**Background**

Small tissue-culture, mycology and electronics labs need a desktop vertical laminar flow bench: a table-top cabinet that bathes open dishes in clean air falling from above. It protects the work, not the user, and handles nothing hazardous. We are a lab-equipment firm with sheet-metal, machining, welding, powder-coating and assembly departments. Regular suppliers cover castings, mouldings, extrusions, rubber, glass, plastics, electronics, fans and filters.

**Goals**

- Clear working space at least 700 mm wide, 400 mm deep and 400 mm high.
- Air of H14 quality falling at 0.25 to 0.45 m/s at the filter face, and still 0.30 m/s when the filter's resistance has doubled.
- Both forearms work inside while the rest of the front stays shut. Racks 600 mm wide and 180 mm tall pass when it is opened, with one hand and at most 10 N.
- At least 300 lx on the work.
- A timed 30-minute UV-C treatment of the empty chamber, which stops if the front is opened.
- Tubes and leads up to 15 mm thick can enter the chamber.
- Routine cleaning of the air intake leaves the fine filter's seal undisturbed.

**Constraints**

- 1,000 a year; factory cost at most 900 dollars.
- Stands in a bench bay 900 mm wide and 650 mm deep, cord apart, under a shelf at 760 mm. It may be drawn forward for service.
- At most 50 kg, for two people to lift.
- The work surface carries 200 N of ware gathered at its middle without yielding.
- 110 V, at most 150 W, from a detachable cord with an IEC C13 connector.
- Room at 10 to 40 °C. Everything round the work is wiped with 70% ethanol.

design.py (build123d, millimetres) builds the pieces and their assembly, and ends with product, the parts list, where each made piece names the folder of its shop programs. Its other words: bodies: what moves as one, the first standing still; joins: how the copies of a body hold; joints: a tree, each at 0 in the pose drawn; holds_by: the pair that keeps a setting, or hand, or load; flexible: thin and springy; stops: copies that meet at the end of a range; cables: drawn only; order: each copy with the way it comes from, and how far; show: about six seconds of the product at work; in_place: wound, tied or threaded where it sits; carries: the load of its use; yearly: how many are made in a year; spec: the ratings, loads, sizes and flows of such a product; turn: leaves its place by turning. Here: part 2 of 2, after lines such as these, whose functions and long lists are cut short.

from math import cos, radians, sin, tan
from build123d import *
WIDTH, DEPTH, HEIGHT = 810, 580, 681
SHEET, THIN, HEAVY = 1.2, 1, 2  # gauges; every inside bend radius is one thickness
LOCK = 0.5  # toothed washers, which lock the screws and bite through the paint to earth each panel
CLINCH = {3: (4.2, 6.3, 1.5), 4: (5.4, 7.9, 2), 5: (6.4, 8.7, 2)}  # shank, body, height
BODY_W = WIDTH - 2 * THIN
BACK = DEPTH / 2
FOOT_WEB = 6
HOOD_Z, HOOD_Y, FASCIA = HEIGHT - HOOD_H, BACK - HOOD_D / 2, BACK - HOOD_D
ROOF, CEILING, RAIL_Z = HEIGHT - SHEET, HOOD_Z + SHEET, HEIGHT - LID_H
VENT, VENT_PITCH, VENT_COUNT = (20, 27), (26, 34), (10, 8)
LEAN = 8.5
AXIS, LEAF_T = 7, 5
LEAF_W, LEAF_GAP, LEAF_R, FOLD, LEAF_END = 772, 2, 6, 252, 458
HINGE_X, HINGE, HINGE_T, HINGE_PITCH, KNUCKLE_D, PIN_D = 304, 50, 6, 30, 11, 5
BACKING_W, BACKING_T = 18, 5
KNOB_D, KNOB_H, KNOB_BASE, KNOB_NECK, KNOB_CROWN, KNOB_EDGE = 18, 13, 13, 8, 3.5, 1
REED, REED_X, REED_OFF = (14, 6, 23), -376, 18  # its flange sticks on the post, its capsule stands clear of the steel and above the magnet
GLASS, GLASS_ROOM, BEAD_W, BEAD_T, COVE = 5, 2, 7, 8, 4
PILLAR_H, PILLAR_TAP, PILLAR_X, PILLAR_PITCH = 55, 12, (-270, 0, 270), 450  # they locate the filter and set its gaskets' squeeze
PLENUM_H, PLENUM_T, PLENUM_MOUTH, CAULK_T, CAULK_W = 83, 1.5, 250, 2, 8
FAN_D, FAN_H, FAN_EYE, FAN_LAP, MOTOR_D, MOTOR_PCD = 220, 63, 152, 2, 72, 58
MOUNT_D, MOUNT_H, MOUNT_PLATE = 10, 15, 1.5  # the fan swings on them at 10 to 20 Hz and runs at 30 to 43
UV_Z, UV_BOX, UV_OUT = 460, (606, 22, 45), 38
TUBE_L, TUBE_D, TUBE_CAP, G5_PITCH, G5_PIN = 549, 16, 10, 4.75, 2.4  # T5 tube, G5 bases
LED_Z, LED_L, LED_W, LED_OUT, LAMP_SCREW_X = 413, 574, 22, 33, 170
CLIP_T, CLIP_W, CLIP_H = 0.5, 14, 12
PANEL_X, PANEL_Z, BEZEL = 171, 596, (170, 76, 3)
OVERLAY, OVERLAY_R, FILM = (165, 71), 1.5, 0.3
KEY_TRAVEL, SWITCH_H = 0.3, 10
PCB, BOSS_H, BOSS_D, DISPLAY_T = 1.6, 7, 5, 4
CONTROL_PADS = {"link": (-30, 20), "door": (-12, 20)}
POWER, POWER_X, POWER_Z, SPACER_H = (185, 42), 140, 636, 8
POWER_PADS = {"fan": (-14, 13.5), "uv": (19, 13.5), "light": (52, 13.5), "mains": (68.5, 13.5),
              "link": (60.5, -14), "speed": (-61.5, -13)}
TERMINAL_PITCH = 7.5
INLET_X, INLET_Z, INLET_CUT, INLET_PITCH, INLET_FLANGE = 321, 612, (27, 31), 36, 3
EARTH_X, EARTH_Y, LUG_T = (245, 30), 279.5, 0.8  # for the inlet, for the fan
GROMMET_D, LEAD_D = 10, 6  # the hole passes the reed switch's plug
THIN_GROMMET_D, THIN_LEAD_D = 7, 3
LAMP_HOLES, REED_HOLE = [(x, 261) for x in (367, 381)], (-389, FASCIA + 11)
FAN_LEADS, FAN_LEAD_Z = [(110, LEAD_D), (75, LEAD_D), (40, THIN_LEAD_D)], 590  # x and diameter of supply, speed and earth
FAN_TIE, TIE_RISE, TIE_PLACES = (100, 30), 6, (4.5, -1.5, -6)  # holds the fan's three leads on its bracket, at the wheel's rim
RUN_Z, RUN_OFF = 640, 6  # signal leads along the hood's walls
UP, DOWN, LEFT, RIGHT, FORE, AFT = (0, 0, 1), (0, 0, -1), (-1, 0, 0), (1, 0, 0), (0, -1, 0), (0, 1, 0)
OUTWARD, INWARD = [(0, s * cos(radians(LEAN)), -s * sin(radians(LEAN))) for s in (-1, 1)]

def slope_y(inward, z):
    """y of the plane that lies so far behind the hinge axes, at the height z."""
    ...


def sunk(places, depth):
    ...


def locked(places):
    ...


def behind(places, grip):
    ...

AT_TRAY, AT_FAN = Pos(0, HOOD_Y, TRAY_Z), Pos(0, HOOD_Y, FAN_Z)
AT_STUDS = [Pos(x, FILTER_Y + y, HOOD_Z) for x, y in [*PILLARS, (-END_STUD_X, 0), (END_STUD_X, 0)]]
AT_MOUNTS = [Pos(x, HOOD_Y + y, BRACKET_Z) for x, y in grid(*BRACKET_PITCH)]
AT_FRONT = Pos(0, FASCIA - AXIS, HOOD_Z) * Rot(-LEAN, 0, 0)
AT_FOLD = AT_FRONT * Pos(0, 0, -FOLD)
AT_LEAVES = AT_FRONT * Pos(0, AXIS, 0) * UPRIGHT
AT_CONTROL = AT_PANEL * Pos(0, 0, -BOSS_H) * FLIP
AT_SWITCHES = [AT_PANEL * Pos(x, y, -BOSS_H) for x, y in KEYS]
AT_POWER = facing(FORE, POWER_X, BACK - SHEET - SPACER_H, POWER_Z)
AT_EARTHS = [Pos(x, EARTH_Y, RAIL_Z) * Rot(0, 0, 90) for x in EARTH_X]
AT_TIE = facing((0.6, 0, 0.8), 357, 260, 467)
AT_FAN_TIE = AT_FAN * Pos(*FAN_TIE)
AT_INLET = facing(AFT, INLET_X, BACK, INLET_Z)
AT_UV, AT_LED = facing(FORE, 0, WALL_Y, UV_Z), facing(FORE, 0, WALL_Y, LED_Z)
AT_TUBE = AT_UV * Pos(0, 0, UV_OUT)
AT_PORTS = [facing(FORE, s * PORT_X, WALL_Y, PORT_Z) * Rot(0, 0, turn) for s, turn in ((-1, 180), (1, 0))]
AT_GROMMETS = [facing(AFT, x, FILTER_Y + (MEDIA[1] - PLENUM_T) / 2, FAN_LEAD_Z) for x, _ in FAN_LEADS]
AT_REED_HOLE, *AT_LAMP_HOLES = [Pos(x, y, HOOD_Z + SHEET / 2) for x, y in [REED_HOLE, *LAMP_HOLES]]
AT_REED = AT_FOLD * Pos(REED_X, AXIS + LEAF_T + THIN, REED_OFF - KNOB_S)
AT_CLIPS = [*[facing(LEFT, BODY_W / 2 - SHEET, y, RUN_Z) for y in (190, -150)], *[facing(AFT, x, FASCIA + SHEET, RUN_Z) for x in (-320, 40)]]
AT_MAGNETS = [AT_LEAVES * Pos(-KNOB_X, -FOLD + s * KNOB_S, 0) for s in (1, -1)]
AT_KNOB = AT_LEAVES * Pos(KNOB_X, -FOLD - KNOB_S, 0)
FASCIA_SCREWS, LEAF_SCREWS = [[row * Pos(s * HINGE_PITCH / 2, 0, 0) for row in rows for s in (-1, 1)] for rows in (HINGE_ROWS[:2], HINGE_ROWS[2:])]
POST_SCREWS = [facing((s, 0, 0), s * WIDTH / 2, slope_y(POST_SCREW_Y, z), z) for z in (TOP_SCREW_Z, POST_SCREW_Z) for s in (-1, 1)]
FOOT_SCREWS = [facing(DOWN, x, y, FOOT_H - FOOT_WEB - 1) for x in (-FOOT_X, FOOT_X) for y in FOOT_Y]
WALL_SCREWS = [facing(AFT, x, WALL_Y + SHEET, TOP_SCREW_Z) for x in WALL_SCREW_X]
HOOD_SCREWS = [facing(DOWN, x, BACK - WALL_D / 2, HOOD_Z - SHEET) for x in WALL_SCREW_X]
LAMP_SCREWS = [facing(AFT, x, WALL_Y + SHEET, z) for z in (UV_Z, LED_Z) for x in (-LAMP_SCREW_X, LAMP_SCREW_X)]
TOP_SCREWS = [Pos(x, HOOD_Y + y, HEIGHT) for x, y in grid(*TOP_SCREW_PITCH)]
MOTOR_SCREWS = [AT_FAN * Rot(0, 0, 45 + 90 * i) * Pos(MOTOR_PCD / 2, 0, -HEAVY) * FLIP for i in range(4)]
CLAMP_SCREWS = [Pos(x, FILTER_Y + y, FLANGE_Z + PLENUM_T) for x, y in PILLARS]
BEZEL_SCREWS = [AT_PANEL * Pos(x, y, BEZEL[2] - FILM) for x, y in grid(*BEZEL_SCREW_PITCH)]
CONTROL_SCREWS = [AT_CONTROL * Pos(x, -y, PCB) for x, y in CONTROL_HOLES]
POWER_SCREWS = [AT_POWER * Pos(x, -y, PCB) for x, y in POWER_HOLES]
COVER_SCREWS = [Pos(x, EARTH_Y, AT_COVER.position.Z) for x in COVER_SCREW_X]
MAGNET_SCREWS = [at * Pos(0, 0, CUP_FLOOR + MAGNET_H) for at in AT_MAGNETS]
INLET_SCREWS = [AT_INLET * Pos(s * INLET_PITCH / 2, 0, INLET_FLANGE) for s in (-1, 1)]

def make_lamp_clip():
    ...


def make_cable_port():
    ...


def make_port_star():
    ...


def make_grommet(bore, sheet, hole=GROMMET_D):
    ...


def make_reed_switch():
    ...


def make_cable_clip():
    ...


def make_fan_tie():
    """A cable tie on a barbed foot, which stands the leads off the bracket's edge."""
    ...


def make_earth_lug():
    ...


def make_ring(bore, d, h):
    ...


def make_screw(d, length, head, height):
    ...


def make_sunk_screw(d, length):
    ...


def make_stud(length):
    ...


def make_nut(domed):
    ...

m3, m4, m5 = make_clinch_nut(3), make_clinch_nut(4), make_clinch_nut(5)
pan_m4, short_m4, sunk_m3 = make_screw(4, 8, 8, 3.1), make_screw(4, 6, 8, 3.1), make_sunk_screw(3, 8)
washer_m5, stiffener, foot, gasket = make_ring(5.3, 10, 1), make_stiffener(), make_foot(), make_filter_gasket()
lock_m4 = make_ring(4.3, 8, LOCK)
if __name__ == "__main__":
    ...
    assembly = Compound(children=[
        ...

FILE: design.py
        *[AT_LED * Pos(x, 0, 0) * make_lamp_clip() for x in (-LAMP_SCREW_X, LAMP_SCREW_X)],  # Lamp clip
        *[at * make_cable_port() for at in AT_PORTS],  # Cable port
        *[at * make_port_star() for at in AT_PORTS],  # Port star
        AT_REED * make_reed_switch(),  # Reed switch-1
        *[at * make_grommet(LEAD_D, PLENUM_T) for at in AT_GROMMETS[:2]],  # Plenum grommet
        AT_GROMMETS[2] * make_grommet(THIN_LEAD_D, PLENUM_T, THIN_GROMMET_D),  # Earth grommet-1
        *[at * make_cable_clip() for at in AT_CLIPS],  # Cable clip
        AT_REED_HOLE * make_grommet(THIN_LEAD_D, SHEET),  # Reed grommet-1
        *[at * make_grommet(LEAD_D, SHEET) for at in AT_LAMP_HOLES],  # Lamp grommet
        AT_TIE * make_ring(2 * LEAD_D, 2 * LEAD_D + 2, 2.5),  # Cable tie-1
        AT_FAN_TIE * make_fan_tie(),  # Fan lead tie-1
        *[at * make_stud(10) for at in sunk(AT_EARTHS, SHEET)],  # Earth stud
        *[at * make_earth_lug() for at in AT_EARTHS],  # Earth lug
        *[at * lock_m4 for at in sunk(AT_EARTHS, -LUG_T)],  # Toothed washer
        *[at * make_nut(False) for at in sunk(AT_EARTHS, -LUG_T - LOCK)],  # Earth nut
        *[at * make_ring(3, CLINCH[3][0], SPACER_H) for at in sunk(POWER_SCREWS, PCB + SPACER_H)],  # Board spacer
        *[at * make_screw(3, 6, 5.6, 2.4) for at in POWER_SCREWS],  # Power board screw
        *[at * make_ring(3, CLINCH[3][0], SPACER_H) for at in sunk(COVER_SCREWS, THIN + SPACER_H)],  # Cover spacer
        *[at * make_screw(3, 6, 5.6, 2.4) for at in COVER_SCREWS],  # Cover screw
        *[at * make_screw(2.2, 6.5, 4, 1.8) for at in CONTROL_SCREWS],  # Control board screw
        *[at * make_screw(5, 12, 9.5, 3.7) for at in FOOT_SCREWS],  # Foot screw
        *[at * washer_m5 for at in sunk(FOOT_SCREWS, 1)],  # Foot washer
        *[at * m5 for at in behind(FOOT_SCREWS, 1 + FOOT_WEB + SHEET)],  # Foot nut
        *[at * make_screw(5, 8, 9.5, 3.7) for at in POST_SCREWS],  # Post screw
        *[at * m5 for at in behind(POST_SCREWS, THIN + SHEET)],  # Post nut
        *[at * pan_m4 for at in locked(WALL_SCREWS)],  # Wall screw
        *[at * lock_m4 for at in WALL_SCREWS],  # Wall washer
        *[at * m4 for at in behind(WALL_SCREWS, 2 * SHEET)],  # Wall nut
        *[at * make_screw(4, 8, 7.6, 2.2) for at in locked(HOOD_SCREWS)],  # Hood screw
        *[at * lock_m4 for at in HOOD_SCREWS],  # Hood washer
        *[at * m4 for at in behind(HOOD_SCREWS, 2 * SHEET)],  # Hood nut
        *[at * short_m4 for at in locked(LAMP_SCREWS)],  # Lamp screw
        *[at * lock_m4 for at in LAMP_SCREWS],  # Lamp washer
        *[at * make_screw(5, 10, 9.5, 2.75) for at in locked(TOP_SCREWS)],  # Top screw
        *[at * make_ring(5.3, 10, LOCK) for at in TOP_SCREWS],  # Top washer
        *[at * m5 for at in behind(TOP_SCREWS, 2 * SHEET)],  # Top nut
        *[at * make_nut(False) for at in behind(AT_MOUNTS, HEAVY + LOCK)],  # Mount nut
        *[at * lock_m4 for at in behind(AT_MOUNTS, HEAVY)],  # Mount washer
        *[at * m4 for at in sunk(AT_MOUNTS, -MOUNT_H - PLENUM_T - SHEET)],  # Tray nut
        *[at * pan_m4 for at in locked(MOTOR_SCREWS)],  # Motor screw
        *[at * lock_m4 for at in MOTOR_SCREWS],  # Motor washer
        *[at * make_screw(4, 12, 8, 3.1) for at in locked(CLAMP_SCREWS)],  # Clamp screw
        *[at * lock_m4 for at in CLAMP_SCREWS],  # Clamp washer
        *[at * make_stud(12) for at in AT_STUDS],  # Filter stud
        *[at * sunk_m3 for at in BEZEL_SCREWS],  # Bezel screw
        *[at * m3 for at in behind(BEZEL_SCREWS, BEZEL[2] - FILM + SHEET)],  # Bezel nut
        *[at * sunk_m3 for at in INLET_SCREWS],  # Inlet screw
        *[at * m3 for at in behind(INLET_SCREWS, INLET_FLANGE + SHEET)],  # Inlet nut
        *[at * make_sunk_screw(5, 10) for at in FASCIA_SCREWS],  # Fascia screw
        *[at * m5 for at in behind(FASCIA_SCREWS, HINGE_T + SHEET)],  # Fascia nut
        *[at * make_sunk_screw(5, 16) for at in LEAF_SCREWS],  # Leaf screw
        *[at * make_sunk_screw(4, 16) for at in MAGNET_SCREWS],  # Magnet screw
        *[at * make_ring(4.3, 9, 0.8) for at in behind(AT_MAGNETS + [AT_KNOB], LEAF_T)],  # Leaf washer
        *[at * make_nut(True) for at in behind(AT_MAGNETS, LEAF_T + 0.8)],  # Magnet nut
        behind([AT_KNOB], LEAF_T + 0.8)[0] * make_screw(4, 12, 8, 3.1),  # Knob screw-1
    ])


def copies(name, *numbers):
    return [f"{name}-{n}" for n in numbers]


def every(name, count):
    return copies(name, *range(1, count + 1))


def put(names, way=UP, travel=30):
    return {"put": [names] if isinstance(names, str) else names, "from": list(way), "travel": travel}


def screw_down(name, count, way):
    return put(every(f"{name} washer", count), way), put(every(f"{name} screw", count), way, 70)


def tuck(names, *moves):
    return {"put": [names] if isinstance(names, str) else names, "path": [list(move) for move in moves]}


def xyz(place, *point):
    return [round(v, 2) for v in (place * Pos(*point)).position]


def lead(d, colour, *stations):
    return {"d": d, "finish": f"{colour} plastic", "through": [["frame", list(at), list(way)] for at, way in stations]}


def power_pad(name, along):
    x, y = POWER_PADS[name]
    return xyz(AT_POWER, x + along, -y, PCB)


def terminal(name, along=TERMINAL_PITCH / 2, way=1):
    """A lead leaves its screw terminal downward; way -1: it arrives."""
    x, y, z = power_pad(name, along)
    return [((x, y - 4, z - down), (0, 0, -way)) for down in (4, 18)][::way]


def control_pad(name, along):
    x, y = CONTROL_PADS[name]
    return xyz(AT_CONTROL, x + along, -y, PCB)


def made(folder, material, finish):
    return {"folder": folder, "material": material, "finish": finish}


def unit(name, material, finish, grams):
    return {"bought": name, "material": material, "finish": finish, "grams": grams}


def tapped(d, pitch, start, end, x=0, y=0, male=False):
    return {"male": male, "d": d, "pitch": pitch, "from": [x, y, start], "to": [x, y, end]}


WHITE, STEEL, GALVANISED, STAINLESS = "#f1f1ef paint", "steel DC01", "galvanised steel DX51D", "stainless steel 304"
FAN = "backward-curved EC fan 220 mm, 110 V 85 W, 2600 rpm, 600 m3/h at 200 Pa and 400 at 300, PWM input, thermal cut-out"
HEPA, MOUNT = "HEPA filter H14, mini-pleat, 780 x 440 x 48", "anti-vibration mount 10 x 15, 40 Shore A, two M4 ends"
STOCK_HINGE, TUBE = "butt hinge 50 x 50, polished", "UV-C tube T5 G5 549 mm, 14 W"
SWITCH, PORT = "tactile switch 12 x 12 x 10, 2.5 N", "desk cable grommet 60 mm with rubber star"
KEY_NAMES = ["power", "fan", "timer", "uv", "light"]
NUT_HOSTS = {"Foot nut": copies("Stiffener", 1, 1, 2, 2), "Post nut": ["Worktop-1"] * 2 + ["Hood-1"] * 2, "Wall nut": ["Worktop-1"] * 3,
             "Hood nut": ["Hood-1"] * 3, "Bezel nut": ["Hood-1"] * 4, "Inlet nut": ["Hood-1"] * 2, "Fascia nut": ["Hood-1"] * 4, "Filter stud": ["Hood-1"] * 8,
             "Top nut": ["Intake tray-1"] * 4, "Tray nut": ["Intake tray-1"] * 4, "Earth stud": ["Board shelf-1"] * 2, "Board spacer": ["Board shelf-1"] * 4,
             "Cover spacer": ["Board shelf-1"] * 3}
STANDARD = {"CLINCH M3": ["Bezel nut", "Inlet nut"], "CLINCH M4": ["Hood nut", "Tray nut"], "CLINCH M5": ["Top nut", "Fascia nut"], "ISO7089 M5": ["Foot washer"],
            "ISO7045 M3x6": ["Power board screw", "Cover screw"], "TAPPING 2.2x6.5": ["Control board screw"], "ISO7045 M4x6": ["Lamp screw"],
            "ISO7045 M4x8": ["Wall screw", "Motor screw"], "ISO7045 M4x12": ["Knob screw", "Clamp screw"],
            "ISO7045 M5x8": ["Post screw"], "ISO7045 M5x12": ["Foot screw"], "ISO7380 M4x8": ["Hood screw"],
            "ISO7380 M5x10": ["Top screw"], "ISO10642 M3x8": ["Bezel screw", "Inlet screw"], "ISO10642 M4x16": ["Magnet screw"],
            "ISO10642 M5x10": ["Fascia screw"], "ISO10642 M5x16": ["Leaf screw"], "NYLON M4": ["Leaf washer"], "DIN1587 M4": ["Magnet nut"],
            "ISO4032 M4": ["Earth nut", "Mount nut"], "STUD M4x10": ["Earth stud"], "STUD M4x12": ["Filter stud"], "STANDOFF M3x8": ["Board spacer", "Cover spacer"]}
LOCK_WASHERS = [f"{name} washer" for name in ("Toothed", "Wall", "Hood", "Lamp", "Mount", "Motor", "Clamp")]
BAY_Y, FRONT_RUN = BACK - 16, FASCIA + 20
SLANT, UP_POST = (-0.6, 0, -0.8), (0, sin(radians(LEAN)), cos(radians(LEAN)))

product = {
    "name": "Benchtop vertical laminar flow bench",
    "yearly": 1000,
    "pieces": {
        "Worktop": made("worktop", STAINLESS, "stainless steel"),
        "Stiffener": made("stiffener", STAINLESS, "stainless steel"),
        "Foot": made("foot", "rubber EPDM", "black rubber"),
        "Rear wall": made("rear_wall", STEEL, WHITE),
        "Left post": made("left_post", STEEL, WHITE),
        "Right post": made("right_post", STEEL, WHITE),
        "Hood": made("hood", STEEL, WHITE),
        "Roof": made("roof", STEEL, WHITE),
        "Hood rail": made("hood_rail", STEEL, WHITE),
        "Board shelf": made("board_shelf", STEEL, WHITE),
        "Mains cover": made("mains_cover", "PC", "clear"),
        "Plenum": made("plenum", STEEL, "grey paint"),
        "Intake tray": made("intake_tray", STEEL, "grey paint"),
        "Inlet ring": made("inlet_ring", STEEL, "grey paint"),
        "Fan guard": made("fan_guard", STEEL, "grey paint"),
        "Prefilter": made("prefilter", "foam", "#c8c8c8 plastic"),
        "Fan bracket": made("fan_bracket", GALVANISED, "zinc steel"),
        "Filter gasket": made("filter_gasket", "foam", "black foam"),
        "Diffuser": made("diffuser", "aluminium 5052-H32", WHITE),
        "Upper leaf": made("upper_leaf", "PC", "clear"),  # both leaves: sheet hard-coated on both faces
        "Lower leaf": made("lower_leaf", "PC", "clear"),
        "Backing plate": made("backing_plate", STAINLESS, "stainless steel") | {"threads": [tapped(5, 0.8, 0, BACKING_T, s * HINGE_PITCH / 2) for s in (-1, 1)]},
        "Knob": made("knob", "stainless steel 303", "chrome"),
        "Catch cup": made("catch_cup", "brass C360", "chrome"),
        "Bezel": made("bezel", "ABS V0", "black plastic"),
        "Panel film": made("panel_film", "PC", "#b9b5c9 plastic"),
        "Screen window": made("screen_window", "PC", "clear"),
        "Control board": made("control_board", "FR4", "green"),
        "Power board": made("power_board", "FR4", "green"),
        "Side pane": unit("toughened safety glass 5 mm, EN 12150, to size, edges ground", "soda-lime glass", "clear", 2980),  # it can't be cut once toughened
        "Pane bead": unit("neutral silicone sealant", "silicone", "white plastic", 60),
        "Wall bead": unit("neutral silicone sealant", "silicone", "white plastic", 8),
        "Setting block": unit("self-adhesive glazing block 30 x 5 x 2", "silicone", "white plastic", 0.4),
        "Plenum sealant": unit("polyurethane seam sealant", "polyurethane rubber", "grey plastic", 3),
        "Fan mount": unit(MOUNT, "rubber NR", "black rubber", 1),
        "Mount stud": unit(MOUNT, "mild steel S235", "zinc steel", 2) | {"threads": [tapped(4, 0.7, 0, -10, male=True)]},
        "Fan motor": unit(FAN, "aluminium A380", "black paint", 400) | {"threads": [tapped(4, 0.7, 0, 9, at.position.X, at.position.Y - HOOD_Y) for at in MOTOR_SCREWS]},
        "Fan wheel": unit(FAN, "PA6-GF30", "black plastic", 900),
        "HEPA frame": unit(HEPA, "aluminium 6063-T6", "aluminium", 1150),
        "HEPA filter": unit(HEPA, "glass fibre paper", "white paper", 1390),
        "Hinge": unit(STOCK_HINGE, STAINLESS, "chrome", 65),
        "Hinge flap": unit(STOCK_HINGE, STAINLESS, "chrome", 50),
        "Magnet": unit("countersunk ring magnet 12 x 3 N52, one with a north and one with a south face", "neodymium", "nickel", 1.8),
        "Key switch": unit(SWITCH, "PA6", "black plastic", 1),
        "Key stem": unit(SWITCH, "acetal (POM)", "black plastic", 0.4),
        "Display": unit("backlit LCD module 3 inch, 5 V 0.2 W, three-wire serial", "glass", "black plastic", 30),
        "Mains inlet": unit("mains inlet IEC C14 with fuse 5 x 20 T3.15A, 250 V", "PA6 V0", "black plastic", 18),
        "UV batten": unit("T5 batten with G5 lamp holders and ballast, 110 V", STEEL, WHITE, 350) | {"threads": [tapped(4, 0.7, 0, 10, x) for x in (-LAMP_SCREW_X, LAMP_SCREW_X)]},
        "UV lamp": unit(TUBE, "quartz glass", "clear", 45),
        "UV lamp cap": unit(TUBE, "aluminium 5052-H32", "aluminium", 3),
        "LED lamp": unit("LED batten lamp T5 574 mm, 110 V 9 W 900 lm, with driver", "PC", "white plastic", 110),
        "Lamp clip": unit("spring clip for T5 batten", "stainless spring steel 301", "stainless steel", 3) | {"flexible": True, "threads": [tapped(4, 0.7, 0, 3.5)]},
        "Cable port": unit(PORT, "ABS", "#c9c9c9 plastic", 15),
        "Port star": unit(PORT, "rubber", "black rubber", 1),
        "Reed switch": unit("self-adhesive flat reed switch 23 x 14 x 6, normally open, 10 AT, 10 W", "ABS", "white plastic", 3),  # UV interlock
        "Plenum grommet": unit("sealing grommet 5 x 10", "rubber EPDM", "black rubber", 1),  # drawn stretched on its 6 mm lead
        "Earth grommet": unit("sealing grommet 2.5 x 7", "rubber EPDM", "black rubber", 1),  # drawn stretched on its 3 mm lead
        "Cable clip": unit("self-adhesive cable clip 4", "PA6", "white plastic", 0.8),
        "Pillar": unit("hexagon spacer M4 x 55, tapped at both ends", "free-cutting steel 11SMnPb30", "zinc steel", 16) | {"threads": [tapped(4, 0.7, 0, PILLAR_TAP), tapped(4, 0.7, PILLAR_H, PILLAR_H - PILLAR_TAP)]},
        "Reed grommet": unit("split grommet 3 x 10", "rubber EPDM", "white plastic", 1),
        "Lamp grommet": unit("sealing grommet 5 x 10, white", "silicone", "white plastic", 1),  # drawn stretched on its 6 mm lead
        "Cable tie": unit("cable tie 2.5", "PA6", "white plastic", 0.2),
        "Fan lead tie": unit("push-mount cable tie 2.5 for a 4.5 hole", "PA6", "white plastic", 0.5),
        "Earth lug": unit("ring terminal M4", "copper", "tin", 0.7),
        "Top washer": unit("toothed lock washer DIN 6797 M5", "stainless spring steel 301", "stainless steel", 0.25),
        **{name: unit("toothed lock washer DIN 6797 M4", "stainless spring steel 301", "stainless steel", 0.15) for name in LOCK_WASHERS},
        **{f"{name} nut": {"bought": f"CLINCH M{d}", "material": "stainless steel 420", "finish": "stainless steel"}  # the hardened kind, for stainless sheet
           for name, d in (("Foot", 5), ("Post", 5), ("Wall", 4))},
        **{name: {"bought": standard} | ({} if standard == "NYLON M4" else {"finish": "stainless steel"}) for standard, names in STANDARD.items() for name in names},
    },
    "bodies": {
        "frame": ["Worktop-1"],
        "upper leaf": ["Upper leaf-1", *copies("Hinge flap", 1, 2), *copies("Hinge", 3, 4), *every("Backing plate", 4), *every("Leaf screw", 8),
                       "Catch cup-1", "Magnet-1", "Magnet screw-1", "Leaf washer-1", "Magnet nut-1"],
        "lower leaf": ["Lower leaf-1", *copies("Hinge flap", 3, 4), *copies("Backing plate", 5, 6), *copies("Leaf screw", 9, 10, 11, 12),
                       "Catch cup-2", "Magnet-2", "Magnet screw-2", *copies("Leaf washer", 2, 3), "Magnet nut-2", "Knob-1", "Knob screw-1"],
        "wheel": ["Fan wheel-1"],
        **{f"{name} key": [stem] for name, stem in zip(KEY_NAMES, every("Key stem", 5))},
    },
    "joins": [
        # Nuts, studs and standoffs hold by the sheet that flows into their groove, not by interference
        *[[f"{name}-{n}", host, "press"] for name, hosts in NUT_HOSTS.items() for n, host in enumerate(hosts, 1)],
        *[[rib, "Worktop-1", "weld"] for rib in every("Stiffener", 3)],  # spot welds
        *[[part, "Hood-1", "weld"] for part in ("Board shelf-1", "Hood rail-1")],  # spot welds
        *[[part, "Intake tray-1", "weld"] for part in ("Inlet ring-1", "Plenum-1")],  # spot welds
        *[[bead, "Plenum-1", "glue"] for bead in every("Plenum sealant", 4)],
        *[[clip, "Hood-1", "glue"] for clip in every("Cable clip", 4)],
        *[[f"Pane bead-{n}", other, "glue"] for n, post in ((1, "Left post-1"), (2, "Right post-1")) for other in (f"Side pane-{n}", post, "Worktop-1", "Rear wall-1", "Hood-1")],
        *[[part, "Worktop-1", "glue"] for part in ["Wall bead-1", *every("Setting block", 4)]], ["Wall bead-1", "Rear wall-1", "glue"],
        ["Fan guard-1", "Intake tray-1", "weld"],  # tacked along its two edges
        ["Prefilter-1", "Fan guard-1", "rests"],
        ["Fan lead tie-1", "Fan bracket-1", "snap"],
        *[[cap, "UV lamp-1", "glue"] for cap in every("UV lamp cap", 2)],
        ["Filter gasket-1", "Diffuser-1", "glue"], ["Filter gasket-2", "Plenum-1", "glue"],  # self-adhesive, and renewed with the filter
        *[[film, "Bezel-1", "glue"] for film in ("Panel film-1", "Screen window-1")], ["Reed switch-1", "Left post-1", "glue"],
        *[[part, "Control board-1", "solder"] for part in ["Display-1", *every("Key switch", 5)]],
        *[[port, "Rear wall-1", "snap"] for port in every("Cable port", 2)],
        *[["LED lamp-1", clip, "snap"] for clip in every("Lamp clip", 2)],
        *[[grommet, "Plenum-1", "snap"] for grommet in ["Earth grommet-1", *every("Plenum grommet", 2)]],
        *[[grommet, "Hood-1", "snap"] for grommet in ["Reed grommet-1", *every("Lamp grommet", 2)]],
    ],
    "joints": [
        {"name": "lift", "type": "hinge", "on": "frame", "moves": "upper leaf", "at": xyz(AT_FRONT, 0, 0, 0), "axis": list(LEFT), "range": [0, 176], "holds_by": "hand"},
        {"name": "fold", "type": "hinge", "on": "upper leaf", "moves": "lower leaf", "at": xyz(AT_FOLD, 0, 0, 0), "axis": list(LEFT), "range": [0, 180], "holds_by": "hand"},
        {"name": "fan", "type": "hinge", "on": "frame", "moves": "wheel", "at": xyz(AT_FAN, 0, 0, 0), "axis": list(DOWN)},
        *[{"name": f"{name} key", "type": "slide", "on": "frame", "moves": f"{name} key", "at": xyz(at, 0, 0, 0), "axis": list(AFT), "range": [0, KEY_TRAVEL]}
          for name, at in zip(KEY_NAMES, AT_SWITCHES)],
    ],
    "stops": [
        {"joint": "lift", "at": 0, "between": ["Upper leaf-1", "Right post-1"]},
        {"joint": "lift", "at": 176, "between": ["Hinge flap-1", "Hinge-1"]},
        {"joint": "fold", "at": 0, "between": ["Lower leaf-1", "Right post-1"]},
        {"joint": "fold", "at": 180, "between": every("Catch cup", 2)},
        *[{"joint": f"{name} key", "at": KEY_TRAVEL, "between": [f"Key stem-{n}", f"Key switch-{n}"]} for n, name in enumerate(KEY_NAMES, 1)],
    ],
    "cables": [  # a sheathed lead is drawn as one, and ends between its terminals
        *[lead(2.5, colour, (xyz(AT_INLET, x, -4, -27), FORE), ((285, BAY_Y - 4, 596 - x / 2), (-1, 0, -0.2)), *terminal("mains", along, -1))
          for colour, x, along in (("brown", 7, 0), ("blue", -7, TERMINAL_PITCH))],  # IEC 60320 C14: seen from outside with earth up, live is the left pin
        lead(2.5, "green", (xyz(AT_INLET, 0, -8, -27), FORE), ((285, BAY_Y - 12, 640), (-1, 0, 0.6)), (xyz(AT_EARTHS[0], -14, 0, LUG_T), AFT)),
        *[lead(d, colour, (start, FORE), ((x + 8, BAY_Y - 18, FAN_LEAD_Z + 18), DOWN), (xyz(at, 0, 0, 0), FORE),
               (xyz(AT_FAN_TIE, tied, 0, TIE_RISE), FORE), (xyz(AT_FAN * Rot(0, 0, turn), MOTOR_D / 2, 0, 6), LEFT))
          for start, colour, (x, d), at, tied, turn in zip((power_pad("fan", 4), power_pad("speed", -2), xyz(AT_EARTHS[1], -14, 0, LUG_T)), ("black", "black", "green"),
                                                           FAN_LEADS, AT_GROMMETS, TIE_PLACES, (-30, -10, 10))],
        lead(LEAD_D, "white", *terminal("uv"), ((300, BAY_Y, 578), (1, 0, -0.2)), (xyz(AT_LAMP_HOLES[0], 0, 0, 0), DOWN),
             (xyz(AT_TIE, 0, 3, 1), SLANT), (xyz(AT_UV, UV_BOX[0] / 2 - 3, 0, UV_BOX[1] / 2), LEFT)),
        lead(LEAD_D, "white", *terminal("light"), ((310, BAY_Y + 8, 584), (1, 0, -0.2)), (xyz(AT_LAMP_HOLES[1], 0, 0, 0), DOWN),
             (xyz(AT_TIE, 0, -3, 1), SLANT), ((328, 257, 424), SLANT), (xyz(AT_LED, LED_L / 2 + 16, 0, CLIP_H), LEFT)),
        lead(4, "grey", (power_pad("link", 6), FORE), ((250, BAY_Y - 4, 652), RIGHT), ((360, BAY_Y, 648), RIGHT), *[(xyz(at, 0, 0, RUN_OFF), FORE) for at in AT_CLIPS[:2]],
             ((360, FRONT_RUN - 8, RUN_Z), LEFT), ((190, FRONT_RUN, 625), (-1, 0, -0.5)), (control_pad("link", -6), FORE)),
        *[lead(THIN_LEAD_D / 2, "white", (xyz(AT_REED, x, REED[1] / 2, REED[2] / 2), UP_POST), *[(xyz(AT_FRONT, REED_HOLE[0] - 3.5 + x, 15, s), UP_POST) for s in (-370, -40)],
               (xyz(AT_REED_HOLE, x, 0, 0), UP), ((REED_HOLE[0] + x, REED_HOLE[1], RUN_Z - 50), UP), *[(xyz(at * Pos(0, 0, RUN_OFF), 0, x, 0), RIGHT) for at in AT_CLIPS[2:]],
               ((110, FRONT_RUN, 620 - x), (1, 0, -0.5)), (control_pad("door", along), FORE)) for x, along in ((-0.75, 0), (0.75, 2.5))],
    ],
    "order": [
        put("Worktop-1"),

        *[step for n in (1, 2) for step in ({"group": f"rib {n}", "steps": [put(f"Stiffener-{n}"), put(copies("Foot nut", 2 * n - 1, 2 * n))]}, put(f"@rib {n}", DOWN))],
        put("Stiffener-3", DOWN), tuck("Post nut-1", (2, 0, 0), (0, 0, -30)), tuck("Post nut-2", (-2, 0, 0), (0, 0, -30)),
        tuck(every("Wall nut", 3), (0, -2, 0), (0, 0, -30)),
        put(every("Foot", 4), DOWN), *screw_down("Foot", 4, DOWN),
        {"group": "back", "steps": [
            put("Rear wall-1"),
            *[put([f"Cable port-{n}", f"Port star-{n}"], FORE) for n in (1, 2)],
            put(["UV batten-1", *every("Lamp clip", 2)], FORE), *screw_down("Lamp", 4, AFT), put("LED lamp-1", FORE)]},
        put("@back", AFT), *screw_down("Wall", 3, AFT),
        {"group": "left", "steps": [put("Left post-1"), put("Reed switch-1", INWARD)]},
        put("@left", FORE, 60), put("Right post-1", FORE, 60), put("Post screw-1", LEFT), put("Post screw-2", RIGHT),
        {"group": "head", "steps": [
            put("Hood-1"), put(every("Hood nut", 3), UP, 200), put(every("Filter stud", 8), DOWN),
            put("Post nut-3", RIGHT, 10), put("Post nut-4", LEFT, 10), put(every("Bezel nut", 4) + every("Fascia nut", 4), AFT, 10),
            put(every("Inlet nut", 2), FORE, 10),
            {"group": "shelf", "steps": [put("Board shelf-1"), put(every("Earth stud", 2) + every("Cover spacer", 3), DOWN, 80), put(every("Board spacer", 4), AFT)]},
            put("@shelf", UP, 80), put("Hood rail-1"),
            put("Diffuser-1", UP, 200), put(every("Pillar", 6), UP, 200), put(every("Lamp grommet", 2), DOWN, 10),
            tuck(copies("Cable clip", 1, 2), (-20, 0, 0), (0, 0, 60)), tuck(copies("Cable clip", 3, 4), (0, 25, 0), (0, 0, 60)),
            tuck("Power board-1", (0, -40, 0), (0, 0, 80)), put(every("Power board screw", 4), FORE),
            *[put(every(name, 2)) for name in ("Earth lug", "Toothed washer", "Earth nut")],
            put("Mains inlet-1", AFT, 40), put(every("Inlet screw", 2), AFT),
            {"group": "panel", "steps": [
                put("Control board-1"), put("Display-1", FORE), *[put([f"Key switch-{n}", f"Key stem-{n}"], FORE) for n in range(1, 6)],
                put("Bezel-1", FORE), put(every("Control board screw", 4), AFT)]},
            put("@panel", FORE), put(every("Bezel screw", 4), FORE), put("Screen window-1", FORE), put("Panel film-1", FORE)]},
        put("@head", UP, 60), put("Post screw-3", LEFT), put("Post screw-4", RIGHT), *screw_down("Hood", 3, DOWN),
        put("Reed grommet-1", UP, 10),  # the reed switch and the lamps are connected while the hood is open and empty
        put(every("Setting block", 4)),
        *[tuck(f"Side pane-{n}", (0, 40, 0), (s * 40, 0, 0)) | {"turn": {"at": [s * (BODY_W - BEAD_T) / 2, slope_y(AXIS, HOOD_Z / 2), 0], "axis": [0, 0, -s], "angle": 1.2}} for n, s in ((1, -1), (2, 1))],
        {"put": every("Pane bead", 2), "in_place": "poured"}, {"put": ["Wall bead-1"], "in_place": "poured"}, {"put": ["Cable tie-1"], "in_place": "tied"},
        put("Filter gasket-1", UP, 200), put(["HEPA frame-1", "HEPA filter-1"], UP, 200),
        {"group": "blower", "steps": [
            put("Intake tray-1"), put("Inlet ring-1", DOWN), put(every("Top nut", 4), DOWN, 40), put(every("Tray nut", 4), UP, 40),
            put("Plenum-1", DOWN), put("Fan guard-1", UP, 40), {"put": every("Plenum sealant", 4), "in_place": "poured"},
            put(["Earth grommet-1", *every("Plenum grommet", 2)], AFT, 10),
            *[put([f"Fan mount-{n}", *copies("Mount stud", n, n + 4)], DOWN, 90) for n in range(1, 5)],
            {"group": "fan", "steps": [put("Fan bracket-1"), put("Fan lead tie-1", UP, 70), put(["Fan motor-1", "Fan wheel-1"], UP, 90), *screw_down("Motor", 4, DOWN)]},
            put("@fan", DOWN, 90), put(every("Mount washer", 4), DOWN, 70), put(every("Mount nut", 4), DOWN, 70), put("Filter gasket-2", DOWN)]},
        put("@blower", UP, 130), put(every("Clamp washer", 6), UP, 130), put(every("Clamp screw", 6), UP, 130),
        put("Mains cover-1"), put(every("Cover screw", 3)),
        put("Prefilter-1"), put("Roof-1"), *screw_down("Top", 4, UP),
        put(["UV lamp-1", *every("UV lamp cap", 2)], FORE) | {"turn": {"at": xyz(AT_TUBE, 0, 0, 0), "axis": list(RIGHT), "angle": 90}},
        {"group": "front", "steps": [
            put("Upper leaf-1"), *[put([f"Hinge-{n}", f"Hinge flap-{n}"], OUTWARD) for n in range(1, 5)], put("Lower leaf-1", INWARD),
            put(every("Backing plate", 6), INWARD), put(every("Leaf screw", 12), OUTWARD),
            put([*every("Catch cup", 2), "Knob-1"], OUTWARD), put(every("Magnet", 2), OUTWARD),
            put(every("Magnet screw", 2), OUTWARD), put(every("Leaf washer", 3), INWARD),
            put([*every("Magnet nut", 2), "Knob screw-1"], INWARD)]},
        put("@front", FORE), put(every("Fascia screw", 4), FORE),
    ],
    "show": [
        {"move": {"fold": 180}, "seconds": 1.8}, {"move": {"fold": 0}, "seconds": 1.6},
        {"move": {"power key": KEY_TRAVEL}, "seconds": 0.2}, {"move": {"power key": 0}, "seconds": 0.2},
        {"light": True, "seconds": 0.4},
        {"move": {"fan": 1800}, "seconds": 1.8, "steady": True},
    ],
    "carries": [{"on": ["Worktop-1"], "newtons": 200}],
    "spec": {
        "size": [WIDTH, DEPTH, HEIGHT], "volts": 110, "watts": 130,
        "flows": [{"of": "air", "bar": 0.003, "in": [VENT_PITCH[0] / 2, HOOD_Y + VENT_PITCH[1] / 2, ROOF - 0.7], "out": [0, HOOD_Y, HOOD_Z - 10]}],
        "acts": [
            {"act": "open the lower leaf", "joint": "fold", "from": 0, "to": 180, "grip": "Knob-1", "at": xyz(AT_KNOB, 0, 0, KNOB_H - KNOB_CROWN), "hold": "Upper leaf-1",
             "by": every("Magnet", 2), "curve": [[0, 0.5], [40, 2.7], [85, 3.8], [130, 2.7], [170, 0.3], [177, -0.5], [179, -2.1], [180, -7.2]], "source": "worked"},
            {"act": "key press", "joint": "power key", "from": 0, "to": KEY_TRAVEL, "grip": "Key stem-1", "at": xyz(AT_SWITCHES[0], 0, 0, SWITCH_H), "hold": "Worktop-1",
             "by": ["bought switch dome"], "curve": [[0, 0], [0.15, 2.5], [0.25, 1.4], [KEY_TRAVEL, 3]], "source": "worked"},
            {"act": "close the lower leaf", "joint": "fold", "from": 180, "to": 0, "grip": "Lower leaf-1", "at": xyz(AT_LEAVES, 0, 4 - LEAF_END, 0), "hold": "Upper leaf-1",
             "by": every("Magnet", 2), "curve": [[180, 6.8], [179, 2], [177, 0.5], [170, -0.3], [130, -2.5], [85, -3.6], [40, -2.5], [0, -0.5]], "source": "worked"},
            {"act": "plug in the mains cord", "mate": "IEC C13 connector", "from": 0, "to": 16, "grip": "Mains inlet-1", "at": xyz(AT_INLET, 0, -6, INLET_FLANGE), "hold": "Hood-1",
             "by": ["bought spring contacts"], "curve": [[0, 0], [4, 12], [8, 35], [16, 30]], "source": "worked"},
            {"act": "turn the UV tube out of its holders", "mate": "T5 tube with G5 bases", "from": 0, "to": 90, "grip": "UV lamp cap-2", "at": xyz(AT_TUBE, (TUBE_L - TUBE_CAP) / 2, 0, TUBE_D / 2),
             "hold": "UV batten-1", "by": ["bought spring contacts"], "curve": [[0, 0], [20, 150], [60, 60], [90, 10]], "source": "worked"},
        ],
        "mates": [["Mains inlet-1", "C14"]], "grams": 42000,
        "wetted": ["Worktop-1", "Rear wall-1", *every("Side pane", 2), *every("Pane bead", 2), "Wall bead-1"], "meets": ["water", "ethanol"], "range_c": [10, 40],
    },
}
